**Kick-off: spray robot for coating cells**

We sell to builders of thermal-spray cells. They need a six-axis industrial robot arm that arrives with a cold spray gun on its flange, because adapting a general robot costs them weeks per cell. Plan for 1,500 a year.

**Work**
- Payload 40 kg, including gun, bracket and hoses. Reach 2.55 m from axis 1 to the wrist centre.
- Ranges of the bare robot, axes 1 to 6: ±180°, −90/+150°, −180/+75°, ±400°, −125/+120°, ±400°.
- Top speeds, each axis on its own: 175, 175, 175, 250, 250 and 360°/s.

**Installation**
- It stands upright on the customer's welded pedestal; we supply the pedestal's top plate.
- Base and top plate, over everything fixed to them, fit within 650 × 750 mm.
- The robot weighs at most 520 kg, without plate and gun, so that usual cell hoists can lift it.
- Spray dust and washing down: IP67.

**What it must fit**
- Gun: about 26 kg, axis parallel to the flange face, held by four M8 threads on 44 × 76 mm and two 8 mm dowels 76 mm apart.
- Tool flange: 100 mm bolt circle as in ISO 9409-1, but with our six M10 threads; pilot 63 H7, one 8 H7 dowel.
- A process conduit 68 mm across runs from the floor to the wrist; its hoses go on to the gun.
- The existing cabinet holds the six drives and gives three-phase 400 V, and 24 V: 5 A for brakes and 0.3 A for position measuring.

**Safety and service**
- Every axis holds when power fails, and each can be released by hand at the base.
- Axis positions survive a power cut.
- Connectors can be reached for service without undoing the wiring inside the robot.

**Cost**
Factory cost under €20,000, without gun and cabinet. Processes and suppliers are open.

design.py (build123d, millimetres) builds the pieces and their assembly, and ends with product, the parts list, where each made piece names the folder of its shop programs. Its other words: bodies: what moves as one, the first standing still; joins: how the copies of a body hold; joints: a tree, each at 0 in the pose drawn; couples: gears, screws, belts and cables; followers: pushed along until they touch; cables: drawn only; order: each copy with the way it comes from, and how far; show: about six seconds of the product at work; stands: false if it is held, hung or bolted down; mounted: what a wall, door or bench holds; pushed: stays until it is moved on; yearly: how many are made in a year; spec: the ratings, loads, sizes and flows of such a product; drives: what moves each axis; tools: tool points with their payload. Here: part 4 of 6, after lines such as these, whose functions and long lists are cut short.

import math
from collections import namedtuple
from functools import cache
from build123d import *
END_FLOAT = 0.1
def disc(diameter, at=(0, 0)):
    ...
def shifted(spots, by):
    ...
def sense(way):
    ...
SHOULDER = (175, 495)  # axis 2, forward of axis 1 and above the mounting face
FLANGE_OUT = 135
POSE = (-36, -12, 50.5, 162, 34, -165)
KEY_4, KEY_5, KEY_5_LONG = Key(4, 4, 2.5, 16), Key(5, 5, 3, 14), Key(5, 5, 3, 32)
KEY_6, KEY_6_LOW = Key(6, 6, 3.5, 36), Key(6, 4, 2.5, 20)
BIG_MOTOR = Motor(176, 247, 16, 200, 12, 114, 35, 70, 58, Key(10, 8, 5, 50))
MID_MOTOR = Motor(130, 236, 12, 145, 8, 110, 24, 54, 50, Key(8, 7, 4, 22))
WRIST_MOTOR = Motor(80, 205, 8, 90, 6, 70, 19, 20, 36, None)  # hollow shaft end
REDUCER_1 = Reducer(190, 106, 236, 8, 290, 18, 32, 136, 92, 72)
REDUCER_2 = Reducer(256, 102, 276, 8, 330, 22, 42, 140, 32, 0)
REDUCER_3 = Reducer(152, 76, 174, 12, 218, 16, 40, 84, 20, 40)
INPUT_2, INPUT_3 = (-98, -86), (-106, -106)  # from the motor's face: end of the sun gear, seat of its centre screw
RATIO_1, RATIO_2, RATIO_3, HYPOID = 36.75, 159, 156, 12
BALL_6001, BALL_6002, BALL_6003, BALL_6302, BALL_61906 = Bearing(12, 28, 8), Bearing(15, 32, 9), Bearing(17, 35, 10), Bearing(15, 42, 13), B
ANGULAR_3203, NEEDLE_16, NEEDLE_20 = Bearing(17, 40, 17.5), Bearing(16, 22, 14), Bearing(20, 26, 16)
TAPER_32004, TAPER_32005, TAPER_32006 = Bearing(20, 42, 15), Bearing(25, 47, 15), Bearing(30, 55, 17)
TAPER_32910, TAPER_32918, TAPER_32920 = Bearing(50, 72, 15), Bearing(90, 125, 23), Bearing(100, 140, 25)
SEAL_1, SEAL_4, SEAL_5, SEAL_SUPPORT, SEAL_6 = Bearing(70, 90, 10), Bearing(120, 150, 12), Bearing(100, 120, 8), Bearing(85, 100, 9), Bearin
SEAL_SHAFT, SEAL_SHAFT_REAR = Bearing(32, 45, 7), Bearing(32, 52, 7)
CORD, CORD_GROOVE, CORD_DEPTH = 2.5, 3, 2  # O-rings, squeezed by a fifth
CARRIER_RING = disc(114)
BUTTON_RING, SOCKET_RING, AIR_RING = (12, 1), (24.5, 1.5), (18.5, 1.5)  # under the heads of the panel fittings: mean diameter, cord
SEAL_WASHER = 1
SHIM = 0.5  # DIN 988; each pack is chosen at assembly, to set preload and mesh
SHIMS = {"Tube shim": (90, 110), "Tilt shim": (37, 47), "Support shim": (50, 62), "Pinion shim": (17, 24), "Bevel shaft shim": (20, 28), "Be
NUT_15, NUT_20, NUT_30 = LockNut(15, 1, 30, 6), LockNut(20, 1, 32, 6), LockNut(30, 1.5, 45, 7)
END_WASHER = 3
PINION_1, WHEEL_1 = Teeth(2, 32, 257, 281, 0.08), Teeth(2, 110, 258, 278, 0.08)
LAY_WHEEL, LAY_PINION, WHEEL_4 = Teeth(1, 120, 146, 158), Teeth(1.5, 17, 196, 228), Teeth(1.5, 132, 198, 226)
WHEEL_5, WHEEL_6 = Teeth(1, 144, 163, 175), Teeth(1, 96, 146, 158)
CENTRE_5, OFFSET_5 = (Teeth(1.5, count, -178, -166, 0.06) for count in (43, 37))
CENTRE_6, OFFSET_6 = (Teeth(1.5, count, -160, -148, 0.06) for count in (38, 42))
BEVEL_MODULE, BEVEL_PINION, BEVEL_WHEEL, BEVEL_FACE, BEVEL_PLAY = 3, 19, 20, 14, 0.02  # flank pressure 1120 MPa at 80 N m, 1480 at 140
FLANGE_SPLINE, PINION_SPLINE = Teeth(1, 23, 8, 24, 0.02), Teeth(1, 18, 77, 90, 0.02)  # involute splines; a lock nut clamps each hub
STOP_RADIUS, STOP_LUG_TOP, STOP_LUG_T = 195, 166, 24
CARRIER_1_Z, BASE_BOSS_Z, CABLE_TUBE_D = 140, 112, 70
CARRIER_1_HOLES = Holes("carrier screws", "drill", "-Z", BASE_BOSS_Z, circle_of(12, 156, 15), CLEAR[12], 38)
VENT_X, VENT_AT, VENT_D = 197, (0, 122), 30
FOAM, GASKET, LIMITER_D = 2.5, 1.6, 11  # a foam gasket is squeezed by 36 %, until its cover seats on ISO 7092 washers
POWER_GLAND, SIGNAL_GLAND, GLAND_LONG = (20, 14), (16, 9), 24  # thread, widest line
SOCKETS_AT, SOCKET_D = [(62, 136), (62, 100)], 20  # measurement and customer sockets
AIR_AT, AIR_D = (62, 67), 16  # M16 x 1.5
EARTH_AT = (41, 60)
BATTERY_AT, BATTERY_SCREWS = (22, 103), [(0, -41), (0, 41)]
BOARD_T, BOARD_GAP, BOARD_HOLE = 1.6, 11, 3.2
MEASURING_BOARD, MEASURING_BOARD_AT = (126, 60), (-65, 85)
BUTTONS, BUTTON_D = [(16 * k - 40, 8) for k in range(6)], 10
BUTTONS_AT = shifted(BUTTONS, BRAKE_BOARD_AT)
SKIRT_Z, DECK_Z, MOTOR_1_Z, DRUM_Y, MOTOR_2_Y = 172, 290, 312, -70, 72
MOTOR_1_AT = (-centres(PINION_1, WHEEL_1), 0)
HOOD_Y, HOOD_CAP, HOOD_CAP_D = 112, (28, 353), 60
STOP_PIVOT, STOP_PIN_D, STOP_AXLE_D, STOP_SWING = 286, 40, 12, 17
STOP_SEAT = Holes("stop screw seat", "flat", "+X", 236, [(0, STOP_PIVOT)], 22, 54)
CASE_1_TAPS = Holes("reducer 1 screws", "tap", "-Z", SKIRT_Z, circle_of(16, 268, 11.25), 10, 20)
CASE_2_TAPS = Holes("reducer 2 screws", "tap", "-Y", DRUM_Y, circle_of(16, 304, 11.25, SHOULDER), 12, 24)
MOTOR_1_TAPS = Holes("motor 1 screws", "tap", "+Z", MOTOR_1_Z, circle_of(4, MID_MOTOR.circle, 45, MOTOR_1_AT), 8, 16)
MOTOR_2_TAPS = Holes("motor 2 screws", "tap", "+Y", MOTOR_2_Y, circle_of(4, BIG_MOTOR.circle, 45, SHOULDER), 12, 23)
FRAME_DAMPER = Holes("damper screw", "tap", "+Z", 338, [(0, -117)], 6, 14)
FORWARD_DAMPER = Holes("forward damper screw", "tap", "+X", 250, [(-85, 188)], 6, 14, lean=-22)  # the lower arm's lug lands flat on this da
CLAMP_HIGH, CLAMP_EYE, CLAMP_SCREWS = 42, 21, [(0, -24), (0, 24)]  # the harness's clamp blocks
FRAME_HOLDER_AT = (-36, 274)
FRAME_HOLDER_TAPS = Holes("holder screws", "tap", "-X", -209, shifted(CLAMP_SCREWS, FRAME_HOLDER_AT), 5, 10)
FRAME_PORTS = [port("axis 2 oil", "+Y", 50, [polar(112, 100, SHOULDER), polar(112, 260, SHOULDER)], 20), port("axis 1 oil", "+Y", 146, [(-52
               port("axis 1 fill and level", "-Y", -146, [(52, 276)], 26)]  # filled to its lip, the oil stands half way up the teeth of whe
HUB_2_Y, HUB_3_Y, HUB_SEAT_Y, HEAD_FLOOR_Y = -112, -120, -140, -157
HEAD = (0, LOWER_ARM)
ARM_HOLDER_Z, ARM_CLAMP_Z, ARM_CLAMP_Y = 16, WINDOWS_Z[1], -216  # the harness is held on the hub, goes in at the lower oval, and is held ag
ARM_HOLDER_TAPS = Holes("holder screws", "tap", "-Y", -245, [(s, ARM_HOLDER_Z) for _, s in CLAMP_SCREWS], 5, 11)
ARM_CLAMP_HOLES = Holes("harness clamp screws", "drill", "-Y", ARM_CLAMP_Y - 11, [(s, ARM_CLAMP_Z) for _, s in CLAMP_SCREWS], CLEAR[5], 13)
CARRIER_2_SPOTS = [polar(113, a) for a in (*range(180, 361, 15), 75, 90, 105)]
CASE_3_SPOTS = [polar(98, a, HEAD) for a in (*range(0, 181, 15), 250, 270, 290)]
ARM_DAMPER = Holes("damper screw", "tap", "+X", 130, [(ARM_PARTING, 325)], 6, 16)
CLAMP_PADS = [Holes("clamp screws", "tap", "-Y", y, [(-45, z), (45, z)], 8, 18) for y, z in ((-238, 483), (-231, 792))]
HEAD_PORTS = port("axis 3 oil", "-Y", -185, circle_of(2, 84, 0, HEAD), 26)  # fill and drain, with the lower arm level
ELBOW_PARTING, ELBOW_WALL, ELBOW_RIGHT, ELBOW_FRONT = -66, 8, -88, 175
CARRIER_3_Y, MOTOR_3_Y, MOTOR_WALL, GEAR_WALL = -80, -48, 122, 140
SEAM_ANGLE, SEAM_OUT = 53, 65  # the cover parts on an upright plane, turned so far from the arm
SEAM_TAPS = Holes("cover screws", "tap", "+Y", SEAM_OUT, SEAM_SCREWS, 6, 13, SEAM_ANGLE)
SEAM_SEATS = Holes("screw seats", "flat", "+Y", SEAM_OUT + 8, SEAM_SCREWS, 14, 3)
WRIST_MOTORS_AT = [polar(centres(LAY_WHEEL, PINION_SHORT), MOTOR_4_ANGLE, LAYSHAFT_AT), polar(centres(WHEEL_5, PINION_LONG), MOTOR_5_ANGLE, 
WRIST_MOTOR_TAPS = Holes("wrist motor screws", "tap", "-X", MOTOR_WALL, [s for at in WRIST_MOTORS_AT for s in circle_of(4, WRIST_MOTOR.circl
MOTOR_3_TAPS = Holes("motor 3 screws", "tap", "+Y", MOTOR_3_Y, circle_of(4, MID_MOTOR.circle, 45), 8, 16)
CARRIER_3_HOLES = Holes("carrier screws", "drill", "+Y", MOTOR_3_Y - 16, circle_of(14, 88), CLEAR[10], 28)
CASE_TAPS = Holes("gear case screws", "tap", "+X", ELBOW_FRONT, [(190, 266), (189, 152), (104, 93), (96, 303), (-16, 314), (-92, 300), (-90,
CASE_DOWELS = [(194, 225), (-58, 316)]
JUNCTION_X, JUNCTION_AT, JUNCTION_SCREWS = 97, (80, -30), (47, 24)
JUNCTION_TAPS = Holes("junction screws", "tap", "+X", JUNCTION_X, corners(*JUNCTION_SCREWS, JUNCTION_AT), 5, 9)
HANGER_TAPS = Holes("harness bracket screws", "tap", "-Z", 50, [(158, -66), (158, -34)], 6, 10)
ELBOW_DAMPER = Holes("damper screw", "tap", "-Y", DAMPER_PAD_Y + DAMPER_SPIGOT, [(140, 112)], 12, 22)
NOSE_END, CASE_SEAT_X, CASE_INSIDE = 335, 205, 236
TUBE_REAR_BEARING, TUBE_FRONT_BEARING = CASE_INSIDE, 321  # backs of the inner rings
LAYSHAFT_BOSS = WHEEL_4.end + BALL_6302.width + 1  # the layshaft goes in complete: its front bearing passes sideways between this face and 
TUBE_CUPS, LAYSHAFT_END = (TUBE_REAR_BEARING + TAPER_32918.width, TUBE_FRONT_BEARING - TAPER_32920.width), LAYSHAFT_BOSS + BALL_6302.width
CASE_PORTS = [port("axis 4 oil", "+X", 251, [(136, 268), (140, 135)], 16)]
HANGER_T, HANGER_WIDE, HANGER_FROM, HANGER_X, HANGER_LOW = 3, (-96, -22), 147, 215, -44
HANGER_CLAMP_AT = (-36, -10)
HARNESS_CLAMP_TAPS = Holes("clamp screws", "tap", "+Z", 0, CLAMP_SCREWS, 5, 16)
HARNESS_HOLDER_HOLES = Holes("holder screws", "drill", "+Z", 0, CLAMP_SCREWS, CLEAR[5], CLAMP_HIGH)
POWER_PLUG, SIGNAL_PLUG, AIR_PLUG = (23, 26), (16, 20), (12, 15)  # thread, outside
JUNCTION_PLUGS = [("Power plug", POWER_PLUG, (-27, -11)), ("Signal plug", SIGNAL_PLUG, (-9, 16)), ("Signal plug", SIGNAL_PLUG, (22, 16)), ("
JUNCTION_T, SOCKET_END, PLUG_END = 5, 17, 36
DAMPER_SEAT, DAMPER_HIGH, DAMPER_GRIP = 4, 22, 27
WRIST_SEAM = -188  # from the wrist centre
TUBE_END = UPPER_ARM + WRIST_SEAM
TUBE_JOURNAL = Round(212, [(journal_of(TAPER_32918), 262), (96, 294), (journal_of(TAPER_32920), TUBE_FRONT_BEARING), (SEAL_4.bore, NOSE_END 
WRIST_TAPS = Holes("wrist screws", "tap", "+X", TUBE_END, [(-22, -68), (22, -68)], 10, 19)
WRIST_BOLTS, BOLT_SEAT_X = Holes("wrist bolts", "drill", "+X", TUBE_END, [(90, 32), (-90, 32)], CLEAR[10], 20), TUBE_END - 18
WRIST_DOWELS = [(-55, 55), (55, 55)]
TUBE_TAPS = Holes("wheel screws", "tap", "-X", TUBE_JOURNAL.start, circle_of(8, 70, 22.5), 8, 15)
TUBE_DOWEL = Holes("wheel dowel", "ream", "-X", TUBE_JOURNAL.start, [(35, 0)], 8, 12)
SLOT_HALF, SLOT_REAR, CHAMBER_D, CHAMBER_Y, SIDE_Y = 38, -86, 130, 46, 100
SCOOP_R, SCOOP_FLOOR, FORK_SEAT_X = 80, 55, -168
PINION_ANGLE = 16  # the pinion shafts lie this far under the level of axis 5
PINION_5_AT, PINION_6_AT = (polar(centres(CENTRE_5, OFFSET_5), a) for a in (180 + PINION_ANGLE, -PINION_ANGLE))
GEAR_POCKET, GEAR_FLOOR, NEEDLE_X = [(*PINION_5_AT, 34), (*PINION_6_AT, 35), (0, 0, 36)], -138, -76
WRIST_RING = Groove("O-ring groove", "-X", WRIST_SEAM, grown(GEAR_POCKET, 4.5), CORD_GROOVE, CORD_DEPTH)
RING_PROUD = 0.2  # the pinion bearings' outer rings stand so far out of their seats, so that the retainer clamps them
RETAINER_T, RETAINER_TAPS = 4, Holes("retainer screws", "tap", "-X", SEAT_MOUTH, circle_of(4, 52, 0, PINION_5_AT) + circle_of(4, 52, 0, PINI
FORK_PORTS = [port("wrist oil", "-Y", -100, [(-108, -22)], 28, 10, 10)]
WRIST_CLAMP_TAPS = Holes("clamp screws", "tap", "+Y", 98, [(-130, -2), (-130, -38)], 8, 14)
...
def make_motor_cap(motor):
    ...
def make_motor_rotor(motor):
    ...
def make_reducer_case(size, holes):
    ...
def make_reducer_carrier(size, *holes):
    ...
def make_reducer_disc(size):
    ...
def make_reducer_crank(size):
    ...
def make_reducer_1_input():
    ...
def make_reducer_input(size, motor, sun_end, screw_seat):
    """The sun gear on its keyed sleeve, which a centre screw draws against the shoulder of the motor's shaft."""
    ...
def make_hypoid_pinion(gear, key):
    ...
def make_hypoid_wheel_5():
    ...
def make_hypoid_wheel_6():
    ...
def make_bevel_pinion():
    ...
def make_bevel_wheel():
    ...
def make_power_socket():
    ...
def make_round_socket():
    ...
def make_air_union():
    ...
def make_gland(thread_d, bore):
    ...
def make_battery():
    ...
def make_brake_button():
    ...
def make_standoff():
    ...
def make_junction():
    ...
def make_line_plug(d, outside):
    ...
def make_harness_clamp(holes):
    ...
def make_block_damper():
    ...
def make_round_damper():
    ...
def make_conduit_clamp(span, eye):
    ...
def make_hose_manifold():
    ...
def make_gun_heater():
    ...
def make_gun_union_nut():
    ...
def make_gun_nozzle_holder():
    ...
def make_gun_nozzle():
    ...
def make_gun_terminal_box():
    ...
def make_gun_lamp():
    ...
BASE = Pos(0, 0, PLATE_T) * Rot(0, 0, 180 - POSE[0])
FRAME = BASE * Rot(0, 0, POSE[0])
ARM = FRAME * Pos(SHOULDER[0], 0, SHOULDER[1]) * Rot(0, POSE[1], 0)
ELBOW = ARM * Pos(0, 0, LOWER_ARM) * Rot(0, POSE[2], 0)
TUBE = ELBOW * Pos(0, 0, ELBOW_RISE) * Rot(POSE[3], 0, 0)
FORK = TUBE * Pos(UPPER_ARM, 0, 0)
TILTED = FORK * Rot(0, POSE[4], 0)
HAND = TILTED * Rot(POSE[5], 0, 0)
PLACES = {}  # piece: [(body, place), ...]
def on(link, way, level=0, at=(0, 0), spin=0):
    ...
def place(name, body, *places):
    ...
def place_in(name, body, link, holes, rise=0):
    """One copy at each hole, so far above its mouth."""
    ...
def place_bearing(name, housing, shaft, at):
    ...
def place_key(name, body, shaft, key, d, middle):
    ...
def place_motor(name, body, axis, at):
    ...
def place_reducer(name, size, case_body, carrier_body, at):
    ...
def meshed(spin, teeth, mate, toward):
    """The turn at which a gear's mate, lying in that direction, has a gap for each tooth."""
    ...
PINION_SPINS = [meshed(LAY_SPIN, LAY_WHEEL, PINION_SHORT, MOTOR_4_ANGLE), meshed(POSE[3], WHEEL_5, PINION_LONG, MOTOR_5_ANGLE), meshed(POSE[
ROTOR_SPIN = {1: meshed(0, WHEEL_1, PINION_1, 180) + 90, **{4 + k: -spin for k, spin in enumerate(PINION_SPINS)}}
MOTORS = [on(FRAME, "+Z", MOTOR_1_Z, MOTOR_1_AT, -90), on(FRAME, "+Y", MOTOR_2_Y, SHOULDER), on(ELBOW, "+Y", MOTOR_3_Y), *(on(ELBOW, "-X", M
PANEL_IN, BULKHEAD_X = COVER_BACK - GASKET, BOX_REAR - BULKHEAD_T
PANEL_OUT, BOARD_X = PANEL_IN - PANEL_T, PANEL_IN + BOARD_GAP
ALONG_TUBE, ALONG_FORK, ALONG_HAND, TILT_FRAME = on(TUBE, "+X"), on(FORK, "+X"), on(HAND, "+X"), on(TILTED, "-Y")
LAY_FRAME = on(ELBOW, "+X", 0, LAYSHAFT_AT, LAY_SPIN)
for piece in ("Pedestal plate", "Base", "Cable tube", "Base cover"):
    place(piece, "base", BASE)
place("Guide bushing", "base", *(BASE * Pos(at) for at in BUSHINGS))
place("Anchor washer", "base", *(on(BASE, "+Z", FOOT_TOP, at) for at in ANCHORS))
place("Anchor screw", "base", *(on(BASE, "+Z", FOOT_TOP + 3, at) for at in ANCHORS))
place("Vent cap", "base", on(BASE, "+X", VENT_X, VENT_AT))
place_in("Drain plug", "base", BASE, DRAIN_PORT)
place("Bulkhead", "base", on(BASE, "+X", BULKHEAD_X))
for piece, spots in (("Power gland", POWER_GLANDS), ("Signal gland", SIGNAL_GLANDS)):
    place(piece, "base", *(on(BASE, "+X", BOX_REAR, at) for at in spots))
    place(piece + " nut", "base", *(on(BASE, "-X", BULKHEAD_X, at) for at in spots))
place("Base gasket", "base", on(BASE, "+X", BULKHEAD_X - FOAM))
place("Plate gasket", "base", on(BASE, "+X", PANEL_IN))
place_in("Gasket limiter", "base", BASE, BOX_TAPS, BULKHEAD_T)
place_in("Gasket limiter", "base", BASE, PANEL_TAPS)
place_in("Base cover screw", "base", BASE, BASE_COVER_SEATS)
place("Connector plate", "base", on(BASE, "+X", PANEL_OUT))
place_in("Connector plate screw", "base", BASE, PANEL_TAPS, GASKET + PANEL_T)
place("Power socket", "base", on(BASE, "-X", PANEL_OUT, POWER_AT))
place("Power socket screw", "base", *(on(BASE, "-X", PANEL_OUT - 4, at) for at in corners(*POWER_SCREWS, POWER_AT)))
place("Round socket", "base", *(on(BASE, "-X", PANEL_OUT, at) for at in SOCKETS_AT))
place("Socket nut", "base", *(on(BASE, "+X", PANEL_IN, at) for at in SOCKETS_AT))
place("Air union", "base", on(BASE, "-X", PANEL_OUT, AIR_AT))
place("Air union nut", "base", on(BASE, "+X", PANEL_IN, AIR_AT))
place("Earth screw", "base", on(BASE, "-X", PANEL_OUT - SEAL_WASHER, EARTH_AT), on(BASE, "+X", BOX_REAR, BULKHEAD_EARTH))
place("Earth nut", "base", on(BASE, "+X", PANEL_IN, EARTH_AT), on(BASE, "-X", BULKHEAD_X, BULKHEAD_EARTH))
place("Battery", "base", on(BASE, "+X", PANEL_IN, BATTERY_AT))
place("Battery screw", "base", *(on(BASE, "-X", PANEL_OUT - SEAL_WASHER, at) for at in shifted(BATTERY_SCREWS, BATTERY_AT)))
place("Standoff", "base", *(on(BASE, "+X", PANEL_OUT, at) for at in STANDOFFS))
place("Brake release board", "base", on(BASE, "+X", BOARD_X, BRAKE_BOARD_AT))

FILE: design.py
for piece, spots in (("Brake button", BUTTONS_AT), ("Button O-ring", BUTTONS_AT), ("Socket O-ring", SOCKETS_AT), ("Air union O-ring", [AIR_AT]), ("Earth screw seal", [EARTH_AT]), ("Battery screw seal", shifted(BATTERY_SCREWS, BATTERY_AT))):
    place(piece, "base", *(on(BASE, "-X", PANEL_OUT, at) for at in spots))
place("Button nut", "base", *(on(BASE, "+X", PANEL_IN, at) for at in BUTTONS_AT))
place("Measuring board", "base", on(BASE, "+X", BOARD_X, MEASURING_BOARD_AT))
place("Board screw", "base", *(on(BASE, "+X", BOARD_X + BOARD_T, at) for at in STANDOFFS))

# axis 1
PINION_1_FRAME = on(FRAME, "+Z", 0, MOTOR_1_AT, ROTOR_SPIN[1] - 90)
place("Frame", "frame", FRAME)
place_reducer("Reducer 1", REDUCER_1, "frame", "base", on(BASE, "+Z", CARRIER_1_Z))
PLACES["Reducer 1 case"] = [("frame", on(FRAME, "+Z", CARRIER_1_Z))]
place("Reducer 1 input", "centre wheel", on(FRAME, "+Z", CARRIER_1_Z))
place("Carrier O-ring", "base", on(BASE, "-Z", CARRIER_1_Z))
place_in("Carrier 1 screw", "base", BASE, CARRIER_1_HOLES)
place_in("Case 1 screw", "frame", FRAME, CASE_1_TAPS, REDUCER_1.flange_to - REDUCER_1.flange_from)
place("Axis 1 wheel", "centre wheel", FRAME)
place_in("Axis 1 wheel screw", "centre wheel", FRAME, WHEEL_1_HOLES)
place("Cable tube seal", "frame", on(FRAME, "-Z", DECK_Z + SEAL_1.width))
place_motor("Mid motor", "frame", 1, MOTORS[0])
place("Axis 1 pinion", "rotor 1", PINION_1_FRAME)
place("Axis 1 pinion washer", "rotor 1", on(FRAME, "-Z", PINION_1.start, MOTOR_1_AT))
place("Axis 1 pinion screw", "rotor 1", on(FRAME, "-Z", PINION_1.start - END_WASHER, MOTOR_1_AT))
place("Stop pin", "stop pin", FRAME * Pos(STOP_RADIUS, 0, STOP_PIVOT))
place_in("Stop screw", "frame", FRAME, STOP_SEAT)
place("Frame cap", "frame", on(FRAME, "+Y", HOOD_Y + 2, HOOD_CAP))
for *_, holes in FRAME_PORTS:
    place_in("Oil plug", "frame", FRAME, holes)

# axis 2
place_reducer("Reducer 2", REDUCER_2, "frame", "lower arm", on(ARM, "+Y", HUB_2_Y))
PLACES["Reducer 2 case"] = [("frame", on(FRAME, "+Y", HUB_2_Y, SHOULDER))]
place("Reducer 2 input", "rotor 2", MOTORS[1])
place("Input 2 screw", "rotor 2", on(MOTORS[1], "-Z", INPUT_2[1]))
place_in("Case 2 screw", "frame", FRAME, CASE_2_TAPS, REDUCER_2.flange_to - REDUCER_2.flange_from)
place("Carrier 2 screw", "lower arm", *(on(ARM, "-Y", HUB_SEAT_Y, at) for at in CARRIER_2_SPOTS))
place_motor("Big motor", "frame", 2, MOTORS[1])
place_in("Motor 1 screw", "frame", FRAME, MOTOR_1_TAPS, MID_MOTOR.flange)
place_in("Motor 2 screw", "frame", FRAME, MOTOR_2_TAPS, BIG_MOTOR.flange)
place("Lower arm", "lower arm", ARM)
for body, link, holes in (("frame", FRAME, FRAME_DAMPER), ("lower arm", ARM, ARM_DAMPER), ("frame", FRAME, FORWARD_DAMPER)):
    place_in("Block damper", body, link, holes)
    place_in("Block damper screw", body, link, holes, DAMPER_SEAT)
place("Harness holder", "frame", on(FRAME, "+X", FRAME_HOLDER_TAPS.level, FRAME_HOLDER_AT))
place("Harness holder", "lower arm", on(ARM, "+Y", ARM_HOLDER_TAPS.level, (0, ARM_HOLDER_Z), 90))
for body, link, holes in (("frame", FRAME, FRAME_HOLDER_TAPS), ("lower arm", ARM, ARM_HOLDER_TAPS)):
    place_in("Harness holder screw", body, link, holes, CLAMP_HIGH)
place("Harness clamp", "lower arm", on(ARM, "-Y", ARM_CLAMP_Y, (0, ARM_CLAMP_Z), 90))
place_in("Arm clamp screw", "lower arm", ARM, ARM_CLAMP_HOLES)
for pads in CLAMP_PADS:
    place("Conduit clamp", "lower arm", on(ARM, "-Y", pads.level, (0, pads.spots[0][1])))
    place_in("Conduit clamp screw", "lower arm", ARM, pads, CLAMP_FOOT)

# axis 3
place_reducer("Reducer 3", REDUCER_3, "lower arm", "elbow", on(ELBOW, "-Y", CARRIER_3_Y))
PLACES["Reducer 3 case"] = [("lower arm", on(ARM, "-Y", CARRIER_3_Y, HEAD))]
place("Reducer 3 input", "rotor 3", MOTORS[2])
place("Input 3 screw", "rotor 3", on(MOTORS[2], "-Z", INPUT_3[1]))
place("Carrier O-ring", "elbow", on(ELBOW, "+Y", CARRIER_3_Y))
place("Case 3 screw", "lower arm", *(on(ARM, "-Y", HUB_SEAT_Y, at) for at in CASE_3_SPOTS))
place_in("Carrier 3 screw", "elbow", ELBOW, CARRIER_3_HOLES)
place_motor("Mid motor", "elbow", 3, MOTORS[2])
place_in("Motor 3 screw", "elbow", ELBOW, MOTOR_3_TAPS, MID_MOTOR.flange)
for piece in ("Elbow housing", "Gear case", "Harness bracket"):
    place(piece, "elbow", ELBOW)
place("Elbow cover", "elbow", ELBOW * SEAM)
place("Cover gasket", "elbow", on(ELBOW * SEAM, "-Y", SEAM_OUT + GASKET))
place_in("Gasket limiter", "elbow", ELBOW, SEAM_TAPS)
place_in("Elbow cover screw", "elbow", ELBOW * SEAM, SEAM_SEATS)
place("Harness junction", "elbow", on(ELBOW, "+X", JUNCTION_X, JUNCTION_AT))
place_in("Junction screw", "elbow", ELBOW, JUNCTION_TAPS, JUNCTION_T)
for piece, _, at in JUNCTION_PLUGS:
    place(piece, "elbow", on(ELBOW, "+X", JUNCTION_X, JUNCTION_AT) * Pos(at))
place_in("Harness bracket screw", "elbow", ELBOW, HANGER_TAPS, HANGER_T)
place("Harness clamp", "elbow", on(ELBOW, "+X", HANGER_X - HANGER_T, HANGER_CLAMP_AT))
place("Harness clamp screw", "elbow", *(on(ELBOW, "+X", HANGER_X, at) for at in shifted(CLAMP_SCREWS, HANGER_CLAMP_AT)))
place_in("Round damper", "elbow", ELBOW, ELBOW_DAMPER)
place_in("Round damper screw", "elbow", ELBOW, ELBOW_DAMPER, DAMPER_GRIP)

# axis 4 and the wrist's drives
for k, (pinion, at) in enumerate(zip(("Short pinion", "Long pinion", "Short pinion"), WRIST_MOTORS_AT)):
    place_motor("Wrist motor", "elbow", 4 + k, MOTORS[3 + k])
    place(pinion, f"rotor {4 + k}", on(ELBOW, "+X", 0, at, PINION_SPINS[k]))
place_in("Wrist motor screw", "elbow", ELBOW, WRIST_MOTOR_TAPS, WRIST_MOTOR.flange)
place_in("Gear case screw", "elbow", ELBOW, CASE_TAPS, CASE_SEAT_X - ELBOW_FRONT)
place("Gear case dowel", "elbow", *(on(ELBOW, "+X", ELBOW_FRONT - 11, at) for at in CASE_DOWELS))
place_in("Oil plug", "elbow", ELBOW, CASE_PORTS[0][-1])
place_in("Oil plug", "lower arm", ARM, HEAD_PORTS[-1])
place("Layshaft", "layshaft", LAY_FRAME)
place("Lay wheel", "layshaft", LAY_FRAME)
place_key("Layshaft key", "layshaft", LAY_FRAME, *LAYSHAFT_KEY)
place_bearing("Layshaft bearing", "elbow", "layshaft", LAY_FRAME * Pos(0, 0, GEAR_WALL - BALL_6002.width))
place_bearing("Front layshaft bearing", "elbow", "layshaft", LAY_FRAME * Pos(0, 0, LAYSHAFT_BOSS))
place("Arm tube", "tube", TUBE)
place("Axis 4 wheel", "tube", ALONG_TUBE)
place_in("Axis 4 wheel screw", "tube", TUBE, TUBE_TAPS, TUBE_JOURNAL.start - WHEEL_4.start)
place("Axis 4 wheel dowel", "tube", on(TUBE, "+X", TUBE_JOURNAL.start - 9, TUBE_DOWEL.spots[0]))
place_bearing("Rear tube bearing", "elbow", "tube", on(TUBE, "-X", TUBE_CUPS[0]))
place_bearing("Front tube bearing", "elbow", "tube", on(TUBE, "+X", TUBE_CUPS[1]))
place("Tube shim", "tube", on(TUBE, "-X", TUBE_REAR_BEARING))
place("Tube seal", "elbow", on(TUBE, "-X", NOSE_END))
for piece, body in (("Outer shaft", "shaft 5"), ("Axis 5 wheel", "shaft 5"), ("Inner shaft", "shaft 6"), ("Axis 6 wheel", "shaft 6")):
    place(piece, body, ALONG_TUBE)
for x in (WHEEL_4.start, TUBE_END - BALL_61906.width):
    place_bearing("Outer shaft bearing", "tube", "shaft 5", ALONG_TUBE * Pos(0, 0, x))
place("Outer shaft seal", "tube", on(TUBE, "+X", TUBE_END - BALL_61906.width - SEAL_SHAFT.width - 2))
place("Rear shaft seal", "tube", on(TUBE, "-X", TUBE_JOURNAL.start + SEAL_SHAFT_REAR.width + 1))
place("Thrust washer", "shaft 6", *(ALONG_TUBE * Pos(0, 0, x) for x in (WHEEL_6.end, OUTER_END + END_FLOAT)))
place_bearing("Inner shaft bearing", "elbow", "shaft 6", ALONG_TUBE * Pos(0, 0, INNER_BEARING))
place("Inner needle bearing", "shaft 5", *(ALONG_TUBE * Pos(0, 0, x) for x in (OUTER_SHAFT.start + 1, OUTER_SHAFT.outside[-1][1] - NEEDLE_16.width - 1)))
for outer, inner in zip(OUTER_KEYS, INNER_KEYS):
    place_key("Outer shaft key", "shaft 5", ALONG_TUBE, *outer)
    place_key("Inner shaft key", "shaft 6", ALONG_TUBE, *inner)
place("Outer shaft circlip", "shaft 5", *(ALONG_TUBE * Pos(0, 0, x + 0.05) for _, x, _ in OUTER_SHAFT.grooves))
place("Inner shaft circlip", "shaft 6", *(ALONG_TUBE * Pos(0, 0, x + 0.05) for _, x, _ in INNER_SHAFT.grooves))
place("Outer centre gear", "shaft 5", ALONG_FORK)
place("Inner centre gear", "shaft 6", ALONG_FORK)

# wrist
place("Wrist fork", "tube", FORK)
place("Wrist O-ring", "tube", on(FORK, "+X", WRIST_SEAM))
place("Wrist dowel", "tube", *(on(TUBE, "+X", TUBE_END - 11, at) for at in WRIST_DOWELS))
place_in("Wrist screw", "tube", TUBE, WRIST_TAPS, FORK_SEAT_X - WRIST_SEAM)
place("Wrist bolt", "tube", *(on(TUBE, "-X", BOLT_SEAT_X, at) for at in WRIST_BOLTS.spots))
place("Wrist nut", "tube", *(on(FORK, "+X", FORK_SEAT_X, at, 30) for at in WRIST_BOLTS.spots))
place("Bearing retainer", "tube", on(FORK, "+X", GEAR_FLOOR - RETAINER_T))
place_in("Retainer screw", "tube", FORK, RETAINER_TAPS, RETAINER_T + RING_PROUD)
for axis, gear, centre, teeth, key, at, toward in ((5, "Long offset gear", CENTRE_5, OFFSET_5, HYPOID_5_KEY, PINION_5_AT, 180 + PINION_ANGLE), (6, "Short offset gear", CENTRE_6, OFFSET_6, HYPOID_6_KEY, PINION_6_AT, -PINION_ANGLE)):
    body, shaft = f"pinion {axis}", on(FORK, "+X", 0, at, meshed(0, centre, teeth, toward))
    place(f"Hypoid pinion {axis}", body, shaft)
    place(gear, body, shaft)
    place_key(f"Pinion {axis} key", body, shaft, *key)
    place("Pinion washer", body, shaft * Pos(0, 0, teeth.start - END_WASHER))
    place("Pinion screw", body, on(FORK, "-X", teeth.start - END_WASHER, at))
    place_bearing("Pinion bearing", "tube", body, shaft * Pos(0, 0, GEAR_FLOOR))
    place("Pinion shim", body, shaft * Pos(0, 0, GEAR_FLOOR + ANGULAR_3203.width))
    place("Pinion needle bearing", "tube", shaft * Pos(0, 0, NEEDLE_X - NEEDLE_20.width))
for way, seal in (("-Y", "Tilt seal"), ("+Y", "Support seal")):
    cover = on(FORK, way, spin=18 * (way == "+Y") * -1)
    place("Side cover", "tube", cover)
    place("Side cover O-ring", "tube", cover * Pos(0, 0, SIDE_Y))
    place_in("Side cover screw", "tube", cover, SIDE_SEATS)
    place(seal, "tube", on(FORK, way, SLOT_HALF * sense(way)))
place("Tilt shim", "tube", on(FORK, "-Y", -TRUNNION_Y - TAPER_32005.width))
place_bearing("Tilt bearing", "tube", "tilt", on(FORK, "+Y", -TRUNNION_Y - TAPER_32005.width))
place("Support trunnion", "tube", on(FORK, "+Y"))
place_in("Trunnion screw", "tube", on(FORK, "+Y"), SUPPORT_SEATS)
place("Support shim", "tube", on(FORK, "+Y", SUPPORT_Y + TAPER_32910.width))
place_bearing("Support bearing", "tilt", "tube", on(FORK, "+Y", SUPPORT_Y))
place_bearing("Bevel shaft bearing", "tube", "bevel shaft", on(FORK, "-Y", BEVEL_BEARINGS[0] + TAPER_32004.width))
place_bearing("Bevel shaft bearing", "tube", "bevel shaft", on(FORK, "+Y", BEVEL_BEARINGS[1] - TAPER_32004.width))
place_in("Wrist oil plug", "tube", FORK, FORK_PORTS[0][-1])
WRIST_CLAMP = on(FORK, "+Y", WRIST_CLAMP_TAPS.level, (-130, -20), -90)
place("Wrist clamp", "tube", WRIST_CLAMP)
place_in("Wrist clamp screw", "tube", FORK, WRIST_CLAMP_TAPS, CLAMP_FOOT)
place("Tilt housing", "tilt", TILT_FRAME)
place("Hypoid wheel 5", "tilt", TILT_FRAME)
place_in("Hypoid wheel screw", "tilt", TILT_FRAME, WHEEL_5_TAPS, WHEEL_BACK_Y - TILT_HUB_Y)
BEVEL_FRAME, NOSE_FRAME = on(TILTED, "+Y", spin=(180 - POSE[5] * BEVEL_WHEEL) / BEVEL_PINION), on(TILT_FRAME, "+X")
place("Bevel pinion", "bevel shaft", BEVEL_FRAME)
place("Hypoid wheel 6", "bevel shaft", BEVEL_FRAME)
place("Bevel shaft shim", "bevel shaft", *(BEVEL_FRAME * Pos(0, 0, y) for y in (BEVEL_BEARINGS[0] - SHIM, BEVEL_BEARINGS[1])))
place("Bevel shaft nut", "bevel shaft", on(BEVEL_FRAME, "-Z", WHEEL_6_HUB + NUT_15.width))
place("Bearing nose", "tilt", NOSE_FRAME)
place("Nose O-ring", "tilt", NOSE_FRAME * Pos(0, 0, NOSE_RING[1] + CORD - CORD_DEPTH))
place_in("Nose screw", "tilt", TILT_FRAME, NOSE_TAPS, NOSE_FLANGE_TO - TILT_FLAT)
place("Flange seal", "tilt", on(TILTED, "-X", 112))
place_bearing("Flange bearing", "tilt", "flange", on(HAND, "-X", NOSE_BEARINGS[0] + TAPER_32006.width))
place_bearing("Flange bearing", "tilt", "flange", on(HAND, "+X", NOSE_BEARINGS[1] - TAPER_32006.width))
place_bearing("Tail bearing", "tilt", "flange", on(HAND, "+X", TAIL_X))
place("Tool flange", "flange", ALONG_HAND)
place("Bevel wheel", "flange", ALONG_HAND)
place("Bevel wheel shim", "flange", on(HAND, "+X", BEVEL_SEAT - SHIM))
place("Bevel wheel nut", "flange", on(HAND, "+X", FLANGE_SPLINE.start - 1 - NUT_20.width))
place("Flange lock nut", "flange", on(HAND, "+X", NOSE_BEARINGS[0] - 7))

# gun and bracket
GUN, WEB_FRAME = HAND * Pos(GUN_X, 0, 0), HAND * Pos(WEB_FROM[0], 0, WEB_FROM[1]) * Rot(0, -WEB_ANGLE, 0)
for piece in ("Bracket plate", "Gun saddle", "Hose manifold"):
    place(piece, "flange", HAND)
place("Bracket web", "flange", WEB_FRAME)
place("Bracket cheek", "flange", on(HAND, "-Y", -BRACKET_HALF), on(HAND, "-Y", BRACKET_HALF + CHEEK_T))
place("Cheek screw", "flange", *(on(HAND, way, (BRACKET_HALF + CHEEK_T) * sense(way), at) for way in ("-Y", "+Y") for at in CHEEK_SCREWS))
place("Cheek dowel", "flange", *(on(HAND, way, (BRACKET_HALF - 12) * sense(way), at) for way in ("-Y", "+Y") for at in CHEEK_DOWELS))
place("Gun dowel", "flange", *(on(HAND, "+X", SADDLE_X[1] - 10, at) for at in GUN_DOWELS.spots))
place_in("Tool screw", "flange", HAND, BRACKET_SEATS)
place("Tool dowel", "flange", on(HAND, "+X", FLANGE_OUT - 9, FLANGE_DOWEL.spots[0]))
for piece in ("Gun heater", "Gun union nut", "Gun nozzle holder", "Gun nozzle", "Gun terminal box"):
    place(piece, "flange", GUN)
place("Gun lamp", "flange", on(GUN, "+X", LAMP_STUB.level, LAMP_STUB.spots[0]))
place("Gun screw", "flange", *(on(HAND, "-X", SADDLE_X[0], at) for at in GUN_SCREWS))
place("Manifold screw", "flange", *(on(HAND, "-X", SADDLE_X[0] - MANIFOLD_DEEP, at) for at in MANIFOLD_SCREWS))

SCREWS = {  # ISO 4762: thread, length
    "Anchor screw": (16, 70), "Base cover screw": (6, 20), "Connector plate screw": (5, 12), "Power socket screw": (4, 8), "Battery screw": (4, 10), "Board screw": (3, 6), "Earth screw": (5, 12),
    "Carrier 1 screw": (12, 45), "Case 1 screw": (10, 30), "Axis 1 wheel screw": (6, 30), "Motor 1 screw": (8, 25), "Axis 1 pinion screw": (8, 20), "Stop screw": (12, 80),
    "Case 2 screw": (12, 40), "Carrier 2 screw": (12, 45), "Motor 2 screw": (12, 35), "Input 2 screw": (12, 35), "Block damper screw": (6, 16), "Conduit clamp screw": (8, 20), "Harness holder screw": (5, 50), "Arm clamp screw": (5, 25),
    "Case 3 screw": (8, 40), "Carrier 3 screw": (10, 30), "Motor 3 screw": (8, 25), "Input 3 screw": (8, 65), "Elbow cover screw": (6, 16), "Junction screw": (5, 12),
    "Harness bracket screw": (6, 10), "Harness clamp screw": (5, 16), "Round damper screw": (12, 45), "Wrist motor screw": (6, 16), "Gear case screw": (10, 45),
    "Axis 4 wheel screw": (8, 25), "Wrist screw": (10, 35), "Wrist bolt": (10, 50), "Retainer screw": (5, 12), "Pinion screw": (6, 12), "Side cover screw": (5, 12),
    "Wrist clamp screw": (8, 20), "Hypoid wheel screw": (8, 20), "Trunnion screw": (6, 12), "Nose screw": (6, 20), "Cheek screw": (5, 20), "Tool screw": (10, 25), "Gun screw": (8, 30), "Manifold screw": (6, 55),
}


def copies(name, shape=None):
    shape = shape or make_cap_screw(*SCREWS[name])
    return [at * shape for _, at in PLACES[name]]


if __name__ == "__main__":
    assembly = Compound(children=[
        *copies("Pedestal plate", make_pedestal_plate()),  # Pedestal plate
        *copies("Guide bushing", make_guide_bushing()),  # Guide bushing
        *copies("Base", make_base()),  # Base
        *copies("Cable tube", make_cable_tube()),  # Cable tube
        *copies("Bulkhead", make_bulkhead()),  # Bulkhead
        *copies("Base gasket", make_base_gasket()),  # Base gasket
        *copies("Plate gasket", make_plate_gasket()),  # Plate gasket
        *copies("Gasket limiter", make_ring(6.4, LIMITER_D, GASKET)),  # Gasket limiter
        *copies("Power gland", make_gland(*POWER_GLAND)),  # Power gland
        *copies("Power gland nut", make_nut(POWER_GLAND[0], 24, 4)),  # Power gland nut
        *copies("Signal gland", make_gland(*SIGNAL_GLAND)),  # Signal gland
        *copies("Signal gland nut", make_nut(SIGNAL_GLAND[0], 19, 4)),  # Signal gland nut
        *copies("Base cover", make_base_cover()),  # Base cover
        *copies("Connector plate", make_connector_plate()),  # Connector plate
        *copies("Brake release board", make_brake_board()),  # Brake release board
        *copies("Measuring board", make_measuring_board()),  # Measuring board
        *copies("Anchor washer", make_ring(17, 30, 3)),  # Anchor washer

        *copies("Vent cap", make_sealing_cap(VENT_D)),  # Vent cap
        *copies("Drain plug", make_oil_plug(16, 21, 12)),  # Drain plug
        *copies("Power socket", make_power_socket()),  # Power socket
        *copies("Round socket", make_round_socket()),  # Round socket
        *copies("Socket nut", make_nut(SOCKET_D, 24, 4)),  # Socket nut
        *copies("Air union", make_air_union()),  # Air union
        *copies("Air union nut", make_nut(AIR_D, 22, 6)),  # Air union nut
        *copies("Earth nut", make_nut(5, 8, 4.7)),  # Earth nut
        *copies("Battery", make_battery()),  # Battery
        *copies("Standoff", make_standoff()),  # Standoff
        *copies("Brake button", make_brake_button()),  # Brake button
        *copies("Button nut", make_nut(BUTTON_D, 12, 2.5)),  # Button nut
        *copies("Button O-ring", make_o_ring(disc(BUTTON_RING[0]), BUTTON_RING[1])),  # Button O-ring
        *copies("Socket O-ring", make_o_ring(disc(SOCKET_RING[0]), SOCKET_RING[1])),  # Socket O-ring
        *copies("Air union O-ring", make_o_ring(disc(AIR_RING[0]), AIR_RING[1])),  # Air union O-ring
        *copies("Battery screw seal", make_ring(4.3, 8, SEAL_WASHER)),  # Battery screw seal
        *copies("Earth screw seal", make_ring(5.3, 9, SEAL_WASHER)),  # Earth screw seal
        *copies("Frame", make_frame()),  # Frame
        *copies("Axis 1 wheel", make_axis_1_wheel()),  # Axis 1 wheel
        *copies("Axis 1 pinion", make_axis_1_pinion()),  # Axis 1 pinion
        *copies("Axis 1 pinion washer", make_ring(8.4, 32, END_WASHER)),  # Axis 1 pinion washer
        *copies("Stop pin", make_stop_pin()),  # Stop pin
        *copies("Frame cap", make_sealing_cap(HOOD_CAP_D)),  # Frame cap
        *copies("Oil plug", make_oil_plug(16, 21, 12)),  # Oil plug
        *copies("Cable tube seal", make_lip_seal(SEAL_1)),  # Cable tube seal
        *copies("Reducer 1 case", make_reducer_case(REDUCER_1, CASE_1_HOLES)),  # Reducer 1 case
        *copies("Reducer 1 carrier", make_reducer_carrier(REDUCER_1, CARRIER_1_TAPS, CARRIER_1_DRAIN)),  # Reducer 1 carrier
        *copies("Reducer 1 input", make_reducer_1_input()),  # Reducer 1 input
        *copies("Carrier O-ring", make_o_ring(CARRIER_RING)),  # Carrier O-ring
        *copies("Reducer 1 disc", make_reducer_disc(REDUCER_1)),  # Reducer 1 disc
        *copies("Reducer 1 crank", make_reducer_crank(REDUCER_1)),  # Reducer 1 crank
        *copies("Reducer 1 O-ring", make_o_ring(disc(REDUCER_1.case + 6))),  # Reducer 1 O-ring
        *copies("Reducer 2 case", make_reducer_case(REDUCER_2, CASE_2_HOLES)),  # Reducer 2 case
        *copies("Reducer 2 carrier", make_reducer_carrier(REDUCER_2, CARRIER_2_TAPS)),  # Reducer 2 carrier
        *copies("Reducer 2 input", make_reducer_input(REDUCER_2, BIG_MOTOR, *INPUT_2)),  # Reducer 2 input
        *copies("Reducer 2 disc", make_reducer_disc(REDUCER_2)),  # Reducer 2 disc
        *copies("Reducer 2 crank", make_reducer_crank(REDUCER_2)),  # Reducer 2 crank
        *copies("Reducer 2 O-ring", make_o_ring(disc(REDUCER_2.case + 6))),  # Reducer 2 O-ring
        *copies("Reducer 3 case", make_reducer_case(REDUCER_3, CASE_3_TAPS)),  # Reducer 3 case
        *copies("Reducer 3 carrier", make_reducer_carrier(REDUCER_3, CARRIER_3_TAPS)),  # Reducer 3 carrier
        *copies("Reducer 3 input", make_reducer_input(REDUCER_3, MID_MOTOR, *INPUT_3)),  # Reducer 3 input
        *copies("Reducer 3 disc", make_reducer_disc(REDUCER_3)),  # Reducer 3 disc
        *copies("Reducer 3 crank", make_reducer_crank(REDUCER_3)),  # Reducer 3 crank
        *copies("Reducer 3 O-ring", make_o_ring(disc(REDUCER_3.case + 6))),  # Reducer 3 O-ring
        *copies("Big motor housing", make_motor_housing(BIG_MOTOR)),  # Big motor housing
        *copies("Big motor stator", make_motor_stator(BIG_MOTOR)),  # Big motor stator
        *copies("Big motor rotor", make_motor_rotor(BIG_MOTOR)),  # Big motor rotor
        *copies("Big motor brake", make_motor_brake(BIG_MOTOR)),  # Big motor brake
        *copies("Big motor resolver", make_motor_resolver(BIG_MOTOR)),  # Big motor resolver
        *copies("Big motor cap", make_motor_cap(BIG_MOTOR)),  # Big motor cap
        *copies("Big motor O-ring", make_o_ring(disc(BIG_MOTOR.spigot + 4))),  # Big motor O-ring
        *copies("Mid motor housing", make_motor_housing(MID_MOTOR)),  # Mid motor housing
        *copies("Mid motor stator", make_motor_stator(MID_MOTOR)),  # Mid motor stator
        *copies("Mid motor rotor", make_motor_rotor(MID_MOTOR)),  # Mid motor rotor
        *copies("Mid motor brake", make_motor_brake(MID_MOTOR)),  # Mid motor brake
        *copies("Mid motor resolver", make_motor_resolver(MID_MOTOR)),  # Mid motor resolver
        *copies("Mid motor cap", make_motor_cap(MID_MOTOR)),  # Mid motor cap
        *copies("Mid motor O-ring", make_o_ring(disc(MID_MOTOR.spigot + 4))),  # Mid motor O-ring
        *copies("Wrist motor housing", make_motor_housing(WRIST_MOTOR)),  # Wrist motor housing
        *copies("Wrist motor stator", make_motor_stator(WRIST_MOTOR)),  # Wrist motor stator
        *copies("Wrist motor rotor", make_motor_rotor(WRIST_MOTOR)),  # Wrist motor rotor
        *copies("Wrist motor brake", make_motor_brake(WRIST_MOTOR)),  # Wrist motor brake
        *copies("Wrist motor resolver", make_motor_resolver(WRIST_MOTOR)),  # Wrist motor resolver
        *copies("Wrist motor cap", make_motor_cap(WRIST_MOTOR)),  # Wrist motor cap
        *copies("Wrist motor O-ring", make_o_ring(disc(WRIST_MOTOR.spigot + 4))),  # Wrist motor O-ring
        *copies("Lower arm", make_lower_arm()),  # Lower arm
        *copies("Block damper", make_block_damper()),  # Block damper
        *copies("Round damper", make_round_damper()),  # Round damper
        *copies("Conduit clamp", make_conduit_clamp(90, ARM_CLAMP_EYE)),  # Conduit clamp
        *copies("Elbow housing", make_elbow_housing()),  # Elbow housing
        *copies("Elbow cover", make_elbow_cover()),  # Elbow cover
        *copies("Cover gasket", make_cover_gasket()),  # Cover gasket
        *copies("Gear case", make_gear_case()),  # Gear case
        *copies("Gear case dowel", make_dowel(8, 20)),  # Gear case dowel
        *copies("Harness bracket", make_harness_bracket()),  # Harness bracket
        *copies("Harness junction", make_junction()),  # Harness junction
        *copies("Power plug", make_line_plug(*POWER_PLUG)),  # Power plug
        *copies("Signal plug", make_line_plug(*SIGNAL_PLUG)),  # Signal plug
        *copies("Air plug", make_line_plug(*AIR_PLUG)),  # Air plug
        *copies("Harness clamp", make_harness_clamp(HARNESS_CLAMP_TAPS)),  # Harness clamp
        *copies("Harness holder", make_harness_clamp(HARNESS_HOLDER_HOLES)),  # Harness holder
        *copies("Short pinion", make_short_pinion()),  # Short pinion
        *copies("Long pinion", make_long_pinion()),  # Long pinion
        *copies("Layshaft", make_layshaft()),  # Layshaft
        *copies("Lay wheel", make_lay_wheel()),  # Lay wheel
        *copies("Layshaft key", make_key(KEY_6)),  # Layshaft key
        *copies("Layshaft bearing outer ring", make_outer_ring(BALL_6002)),  # Layshaft bearing outer ring
        *copies("Layshaft bearing inner ring", make_inner_ring(BALL_6002)),  # Layshaft bearing inner ring
        *copies("Front layshaft bearing outer ring", make_outer_ring(BALL_6302)),  # Front layshaft bearing outer ring
        *copies("Front layshaft bearing inner ring", make_inner_ring(BALL_6302)),  # Front layshaft bearing inner ring
        *copies("Arm tube", make_arm_tube()),  # Arm tube
        *copies("Axis 4 wheel", make_axis_4_wheel()),  # Axis 4 wheel
        *copies("Axis 4 wheel dowel", make_dowel(8, 20)),  # Axis 4 wheel dowel
        *copies("Rear tube bearing outer ring", make_outer_ring(TAPER_32918)),  # Rear tube bearing outer ring
        *copies("Rear tube bearing inner ring", make_inner_ring(TAPER_32918)),  # Rear tube bearing inner ring
        *copies("Front tube bearing outer ring", make_outer_ring(TAPER_32920)),  # Front tube bearing outer ring
        *copies("Front tube bearing inner ring", make_inner_ring(TAPER_32920)),  # Front tube bearing inner ring
        *copies("Tube shim", make_shim(SHIMS["Tube shim"])),  # Tube shim
        *copies("Tube seal", make_lip_seal(SEAL_4)),  # Tube seal
        *copies("Outer shaft", make_outer_shaft()),  # Outer shaft
        *copies("Axis 5 wheel", make_axis_5_wheel()),  # Axis 5 wheel
        *copies("Outer centre gear", make_outer_centre_gear()),  # Outer centre gear
        *copies("Outer shaft key", make_key(KEY_6_LOW)),  # Outer shaft key
        *copies("Outer shaft circlip", make_circlip(28.6, 1.5)),  # Outer shaft circlip
        *copies("Outer shaft bearing outer ring", make_outer_ring(BALL_61906)),  # Outer shaft bearing outer ring
        *copies("Outer shaft bearing inner ring", make_inner_ring(BALL_61906)),  # Outer shaft bearing inner ring
        *copies("Outer shaft seal", make_lip_seal(SEAL_SHAFT)),  # Outer shaft seal
        *copies("Rear shaft seal", make_lip_seal(SEAL_SHAFT_REAR)),  # Rear shaft seal
        *copies("Thrust washer", make_ring(*THRUST_WASHER)),  # Thrust washer
        *copies("Inner shaft", make_inner_shaft()),  # Inner shaft
        *copies("Axis 6 wheel", make_axis_6_wheel()),  # Axis 6 wheel
        *copies("Inner centre gear", make_inner_centre_gear()),  # Inner centre gear
        *copies("Inner shaft key", make_key(KEY_4)),  # Inner shaft key
        *copies("Inner shaft circlip", make_circlip(11.5, 1)),  # Inner shaft circlip
        *copies("Inner shaft bearing outer ring", make_outer_ring(BALL_6001)),  # Inner shaft bearing outer ring
        *copies("Inner shaft bearing inner ring", make_inner_ring(BALL_6001)),  # Inner shaft bearing inner ring
        *copies("Inner needle bearing", make_needle_bearing(NEEDLE_16)),  # Inner needle bearing
        *copies("Wrist fork", make_wrist_fork()),  # Wrist fork
        *copies("Wrist O-ring", make_o_ring(WRIST_RING.outline)),  # Wrist O-ring
        *copies("Wrist dowel", make_dowel(8, 20)),  # Wrist dowel
        *copies("Wrist nut", make_nut(10, 16, 8.4)),  # Wrist nut
        *copies("Wrist oil plug", make_oil_plug(10, 14, 8)),  # Wrist oil plug
        *copies("Wrist clamp", make_conduit_clamp(36, WRIST_CLAMP_EYE)),  # Wrist clamp
        *copies("Bearing retainer", make_bearing_retainer()),  # Bearing retainer
        *copies("Long offset gear", make_long_offset_gear()),  # Long offset gear
        *copies("Short offset gear", make_short_offset_gear()),  # Short offset gear
        *copies("Hypoid pinion 5", make_hypoid_pinion(OFFSET_5, HYPOID_5_KEY)),  # Hypoid pinion 5
        *copies("Hypoid pinion 6", make_hypoid_pinion(OFFSET_6, HYPOID_6_KEY)),  # Hypoid pinion 6
        *copies("Hypoid wheel 5", make_hypoid_wheel_5()),  # Hypoid wheel 5
        *copies("Hypoid wheel 6", make_hypoid_wheel_6()),  # Hypoid wheel 6
        *copies("Pinion 5 key", make_key(KEY_5_LONG)),  # Pinion 5 key
        *copies("Pinion 6 key", make_key(KEY_5)),  # Pinion 6 key
        *copies("Pinion washer", make_ring(6.6, 22, END_WASHER)),  # Pinion washer
        *copies("Pinion shim", make_shim(SHIMS["Pinion shim"])),  # Pinion shim
        *copies("Pinion bearing outer ring", make_outer_ring(ANGULAR_3203)),  # Pinion bearing outer ring
        *copies("Pinion bearing inner ring", make_inner_ring(ANGULAR_3203)),  # Pinion bearing inner ring
        *copies("Pinion needle bearing", make_needle_bearing(NEEDLE_20)),  # Pinion needle bearing
        *copies("Side cover", make_side_cover()),  # Side cover
        *copies("Side cover O-ring", make_o_ring(SIDE_RING.outline)),  # Side cover O-ring
        *copies("Tilt housing", make_tilt_housing()),  # Tilt housing
        *copies("Tilt shim", make_shim(SHIMS["Tilt shim"])),  # Tilt shim
        *copies("Tilt seal", make_lip_seal(SEAL_5)),  # Tilt seal
        *copies("Tilt bearing outer ring", make_outer_ring(TAPER_32005)),  # Tilt bearing outer ring
        *copies("Tilt bearing inner ring", make_inner_ring(TAPER_32005)),  # Tilt bearing inner ring
        *copies("Support trunnion", make_support_trunnion()),  # Support trunnion
        *copies("Support seal", make_lip_seal(SEAL_SUPPORT)),  # Support seal
        *copies("Support shim", make_shim(SHIMS["Support shim"])),  # Support shim
        *copies("Support bearing outer ring", make_outer_ring(TAPER_32910)),  # Support bearing outer ring
        *copies("Support bearing inner ring", make_inner_ring(TAPER_32910)),  # Support bearing inner ring
        *copies("Bevel shaft bearing outer ring", make_outer_ring(TAPER_32004)),  # Bevel shaft bearing outer ring
        *copies("Bevel shaft bearing inner ring", make_inner_ring(TAPER_32004)),  # Bevel shaft bearing inner ring
        *copies("Bevel pinion", make_bevel_pinion()),  # Bevel pinion
        *copies("Bevel wheel", make_bevel_wheel()),  # Bevel wheel
        *copies("Bevel shaft shim", make_shim(SHIMS["Bevel shaft shim"])),  # Bevel shaft shim
        *copies("Bevel shaft nut", make_lock_nut(NUT_15)),  # Bevel shaft nut
        *copies("Bevel wheel shim", make_shim(SHIMS["Bevel wheel shim"])),  # Bevel wheel shim
        *copies("Bevel wheel nut", make_lock_nut(NUT_20)),  # Bevel wheel nut
        *copies("Bearing nose", make_bearing_nose()),  # Bearing nose
        *copies("Nose O-ring", make_o_ring(disc(NOSE_RING[0] + CORD))),  # Nose O-ring
        *copies("Tool flange", make_tool_flange()),  # Tool flange
        *copies("Flange seal", make_lip_seal(SEAL_6)),  # Flange seal
        *copies("Flange lock nut", make_lock_nut(NUT_30)),  # Flange lock nut
        *copies("Flange bearing outer ring", make_outer_ring(TAPER_32006)),  # Flange bearing outer ring
        *copies("Flange bearing inner ring", make_inner_ring(TAPER_32006)),  # Flange bearing inner ring
        *copies("Tail bearing outer ring", make_outer_ring(BALL_6003)),  # Tail bearing outer ring
        *copies("Tail bearing inner ring", make_inner_ring(BALL_6003)),  # Tail bearing inner ring
        *copies("Bracket plate", make_bracket_plate()),  # Bracket plate
        *copies("Bracket cheek", make_bracket_cheek()),  # Bracket cheek
        *copies("Bracket web", make_bracket_web()),  # Bracket web
        *copies("Gun saddle", make_gun_saddle()),  # Gun saddle
        *copies("Tool dowel", make_dowel(8, 16)),  # Tool dowel
        *copies("Cheek dowel", make_dowel(CHEEK_DOWEL_D, 20)),  # Cheek dowel
        *copies("Gun dowel", make_dowel(8, 20)),  # Gun dowel
        *copies("Hose manifold", make_hose_manifold()),  # Hose manifold
        *copies("Gun heater", make_gun_heater()),  # Gun heater
        *copies("Gun union nut", make_gun_union_nut()),  # Gun union nut
        *copies("Gun nozzle holder", make_gun_nozzle_holder()),  # Gun nozzle holder
        *copies("Gun nozzle", make_gun_nozzle()),  # Gun nozzle
        *copies("Gun terminal box", make_gun_terminal_box()),  # Gun terminal box
        *copies("Gun lamp", make_gun_lamp()),  # Gun lamp
        *copies("Anchor screw"),  # Anchor screw
        *copies("Base cover screw"),  # Base cover screw
        *copies("Connector plate screw"),  # Connector plate screw
        *copies("Power socket screw"),  # Power socket screw
        *copies("Battery screw"),  # Battery screw
        *copies("Board screw"),  # Board screw
        *copies("Earth screw"),  # Earth screw
        *copies("Carrier 1 screw"),  # Carrier 1 screw
        *copies("Case 1 screw"),  # Case 1 screw
        *copies("Axis 1 wheel screw"),  # Axis 1 wheel screw
        *copies("Motor 1 screw"),  # Motor 1 screw
        *copies("Axis 1 pinion screw"),  # Axis 1 pinion screw
        *copies("Stop screw"),  # Stop screw
        *copies("Case 2 screw"),  # Case 2 screw
        *copies("Carrier 2 screw"),  # Carrier 2 screw
        *copies("Motor 2 screw"),  # Motor 2 screw
        *copies("Input 2 screw"),  # Input 2 screw
        *copies("Block damper screw"),  # Block damper screw
        *copies("Conduit clamp screw"),  # Conduit clamp screw
        *copies("Harness holder screw"),  # Harness holder screw
        *copies("Arm clamp screw"),  # Arm clamp screw
        *copies("Case 3 screw"),  # Case 3 screw
        *copies("Carrier 3 screw"),  # Carrier 3 screw
        *copies("Motor 3 screw"),  # Motor 3 screw
        *copies("Input 3 screw"),  # Input 3 screw
        *copies("Elbow cover screw"),  # Elbow cover screw
        *copies("Junction screw"),  # Junction screw
        *copies("Harness bracket screw"),  # Harness bracket screw
        *copies("Harness clamp screw"),  # Harness clamp screw
        *copies("Round damper screw"),  # Round damper screw
        *copies("Wrist motor screw"),  # Wrist motor screw
        *copies("Gear case screw"),  # Gear case screw
        *copies("Axis 4 wheel screw"),  # Axis 4 wheel screw
        *copies("Wrist screw"),  # Wrist screw
        *copies("Wrist bolt"),  # Wrist bolt
        *copies("Retainer screw"),  # Retainer screw
        *copies("Pinion screw"),  # Pinion screw
        *copies("Side cover screw"),  # Side cover screw
        *copies("Wrist clamp screw"),  # Wrist clamp screw
        *copies("Hypoid wheel screw"),  # Hypoid wheel screw
        *copies("Trunnion screw"),  # Trunnion screw
        *copies("Nose screw"),  # Nose screw
        *copies("Cheek screw"),  # Cheek screw
        *copies("Tool screw"),  # Tool screw
        *copies("Gun screw"),  # Gun screw
        *copies("Manifold screw"),  # Manifold screw
    ])


# ================================================================ the product
IRON, CAST_ALU, ALU, GEAR_STEEL, SHAFT_STEEL = "ductile iron", "aluminium A356", "aluminium 6061-T6", "case-hardening steel 16MnCr5", "alloy steel 42CrMo4"
WHITE = "#e4e0d3 paint"


def made(material, finish, *names):
    return {name: {"folder": name.lower().replace(" ", "_"), "material": material, "finish": finish} for name in names}


def bought(what, material, finish, grams, *threads):
    return {"bought": what, "material": material, "finish": finish, "grams": grams, **({"threads": list(threads)} if threads else {})}


def thread(male, d, pitch, start, end, at=(0, 0)):
    return {"male": male, "d": d, "pitch": pitch, "from": [*at, start], "to": [*at, end]}


def tapped(holes, male=False):
    return [{"male": male, "d": holes.d, "pitch": pitch_of(holes), "from": list(point(holes.way, *at, holes.level)), "to": list(point(holes.way, *at, holes.level - sense(holes.way) * holes.depth))} for at in holes.spots]


def o_ring(mean, cord=CORD):
    return bought(f"O-ring {mean - cord:.0f} x {cord}, NBR", "rubber NBR", "black rubber", round(mean * cord ** 2 / 340, 2))


def lip_seal(size):
    return bought(f"rotary shaft seal {size.bore} x {size.outside} x {size.width}, FKM", "rubber FKM", "black rubber", round(size.outside * 0.5))


def bearing(name, what, grams):
    return {f"{name} {ring} ring": bought(what, "bearing steel 100Cr6", "ground steel", round(grams * share)) for ring, share in (("outer", 0.4), ("inner", 0.6))}


def motor(name, size, what, *grams):
    parts = (("housing", "aluminium", WHITE), ("stator", "copper", "copper"), ("rotor", "steel", "steel"), ("brake", "steel", "blackened steel"), ("resolver", "steel", "steel"), ("cap", "aluminium", WHITE))
    return {**{f"{name} {part}": bought(what + ", with resolver, spring brake and PTC thermistor", material, finish, g) for (part, material, finish), g in zip(parts, grams)}, name + " O-ring": o_ring(size.spigot + 4)}


def reducer(name, size, what, *grams, **taps):
    parts = zip(("case", "carrier", "disc", "crank", "input"), grams)
    return {**{f"{name} {part}": bought(what, "hardened steel", WHITE if part == "case" else "ground steel", g, *(tapped(taps[part]) if part in taps else ())) for part, g in parts}, name + " O-ring": o_ring(size.case + 6)}


def gland(name, d, widest):
    return {name: bought(f"cable gland M{d} x 1.5, IP68, for lines of {widest - 4} to {widest}", "brass", "nickel", 1.5 * d, thread(True, d, 1.5, 0, -10)),
            name + " nut": bought(f"gland lock nut M{d} x 1.5", "brass", "nickel", 0.3 * d, thread(False, d, 1.5, 0, 4))}


def key_of(key):
    return bought(f"parallel key DIN6885 A {key.width} x {key.height} x {key.length}", "steel C45", "steel", round(key.width * key.height * key.length / 140, 1))


GUN_NAME, HYPOID_5_NAME, HYPOID_6_NAME = "cold spray gun, 50 bar, with water-cooled nozzle", f"hypoid reducer set {HYPOID}:1, lapped pair, left hand", f"hypoid reducer set {HYPOID}:1, lapped pair, right hand"
BEVEL_NAME = f"bevel gear pair, module {BEVEL_MODULE}, {BEVEL_PINION} and {BEVEL_WHEEL} teeth, 18CrNiMo7-6, hardened and lapped"
PIECES = {
    **made(IRON, WHITE, "Base", "Frame", "Lower arm", "Elbow housing", "Gear case", "Arm tube", "Tilt housing"),
    **made(CAST_ALU, WHITE, "Base cover", "Elbow cover", "Wrist fork"),
    **made(ALU, WHITE, "Side cover"),
    **made(ALU, "aluminium", "Bracket plate", "Bracket cheek", "Bracket web", "Gun saddle"),
    **made(GEAR_STEEL, "ground steel", "Axis 1 pinion", "Axis 1 wheel", "Short pinion", "Long pinion", "Layshaft", "Lay wheel", "Axis 4 wheel", "Axis 5 wheel", "Axis 6 wheel",
           "Outer centre gear", "Inner centre gear", "Long offset gear", "Short offset gear"),
    **made(SHAFT_STEEL, "steel", "Outer shaft", "Tool flange"),
    **made("hardened shaft steel", "ground steel", "Inner shaft"),
    **made("steel C45", "zinc steel", "Guide bushing", "Cable tube", "Stop pin"),
    **made("steel C45", WHITE, "Bearing nose"),
    **made("steel C45", "steel", "Support trunnion"),
    **made("mild steel S235", "#1f63a8 paint", "Pedestal plate"),
    **made("mild steel S235", WHITE, "Connector plate", "Harness bracket"),
    **made("structural steel S355", "steel", "Bearing retainer"),
    **made("mild steel S235", "zinc steel", "Bulkhead"),
    **made("foam", "black rubber", "Base gasket", "Plate gasket", "Cover gasket"),  # closed-cell NBR
    **made("FR4", "green plastic", "Brake release board", "Measuring board"),
    **motor("Big motor", BIG_MOTOR, "AC servo motor 400 V 5.5 kW, 35 N m, 80 N m peak, 4700 rpm", 4400, 8600, 5400, 3900, 150, 1300),
    **motor("Mid motor", MID_MOTOR, "AC servo motor 400 V 3 kW, 15 N m, 36 N m peak, 4600 rpm", 2200, 4500, 2700, 2200, 150, 600),
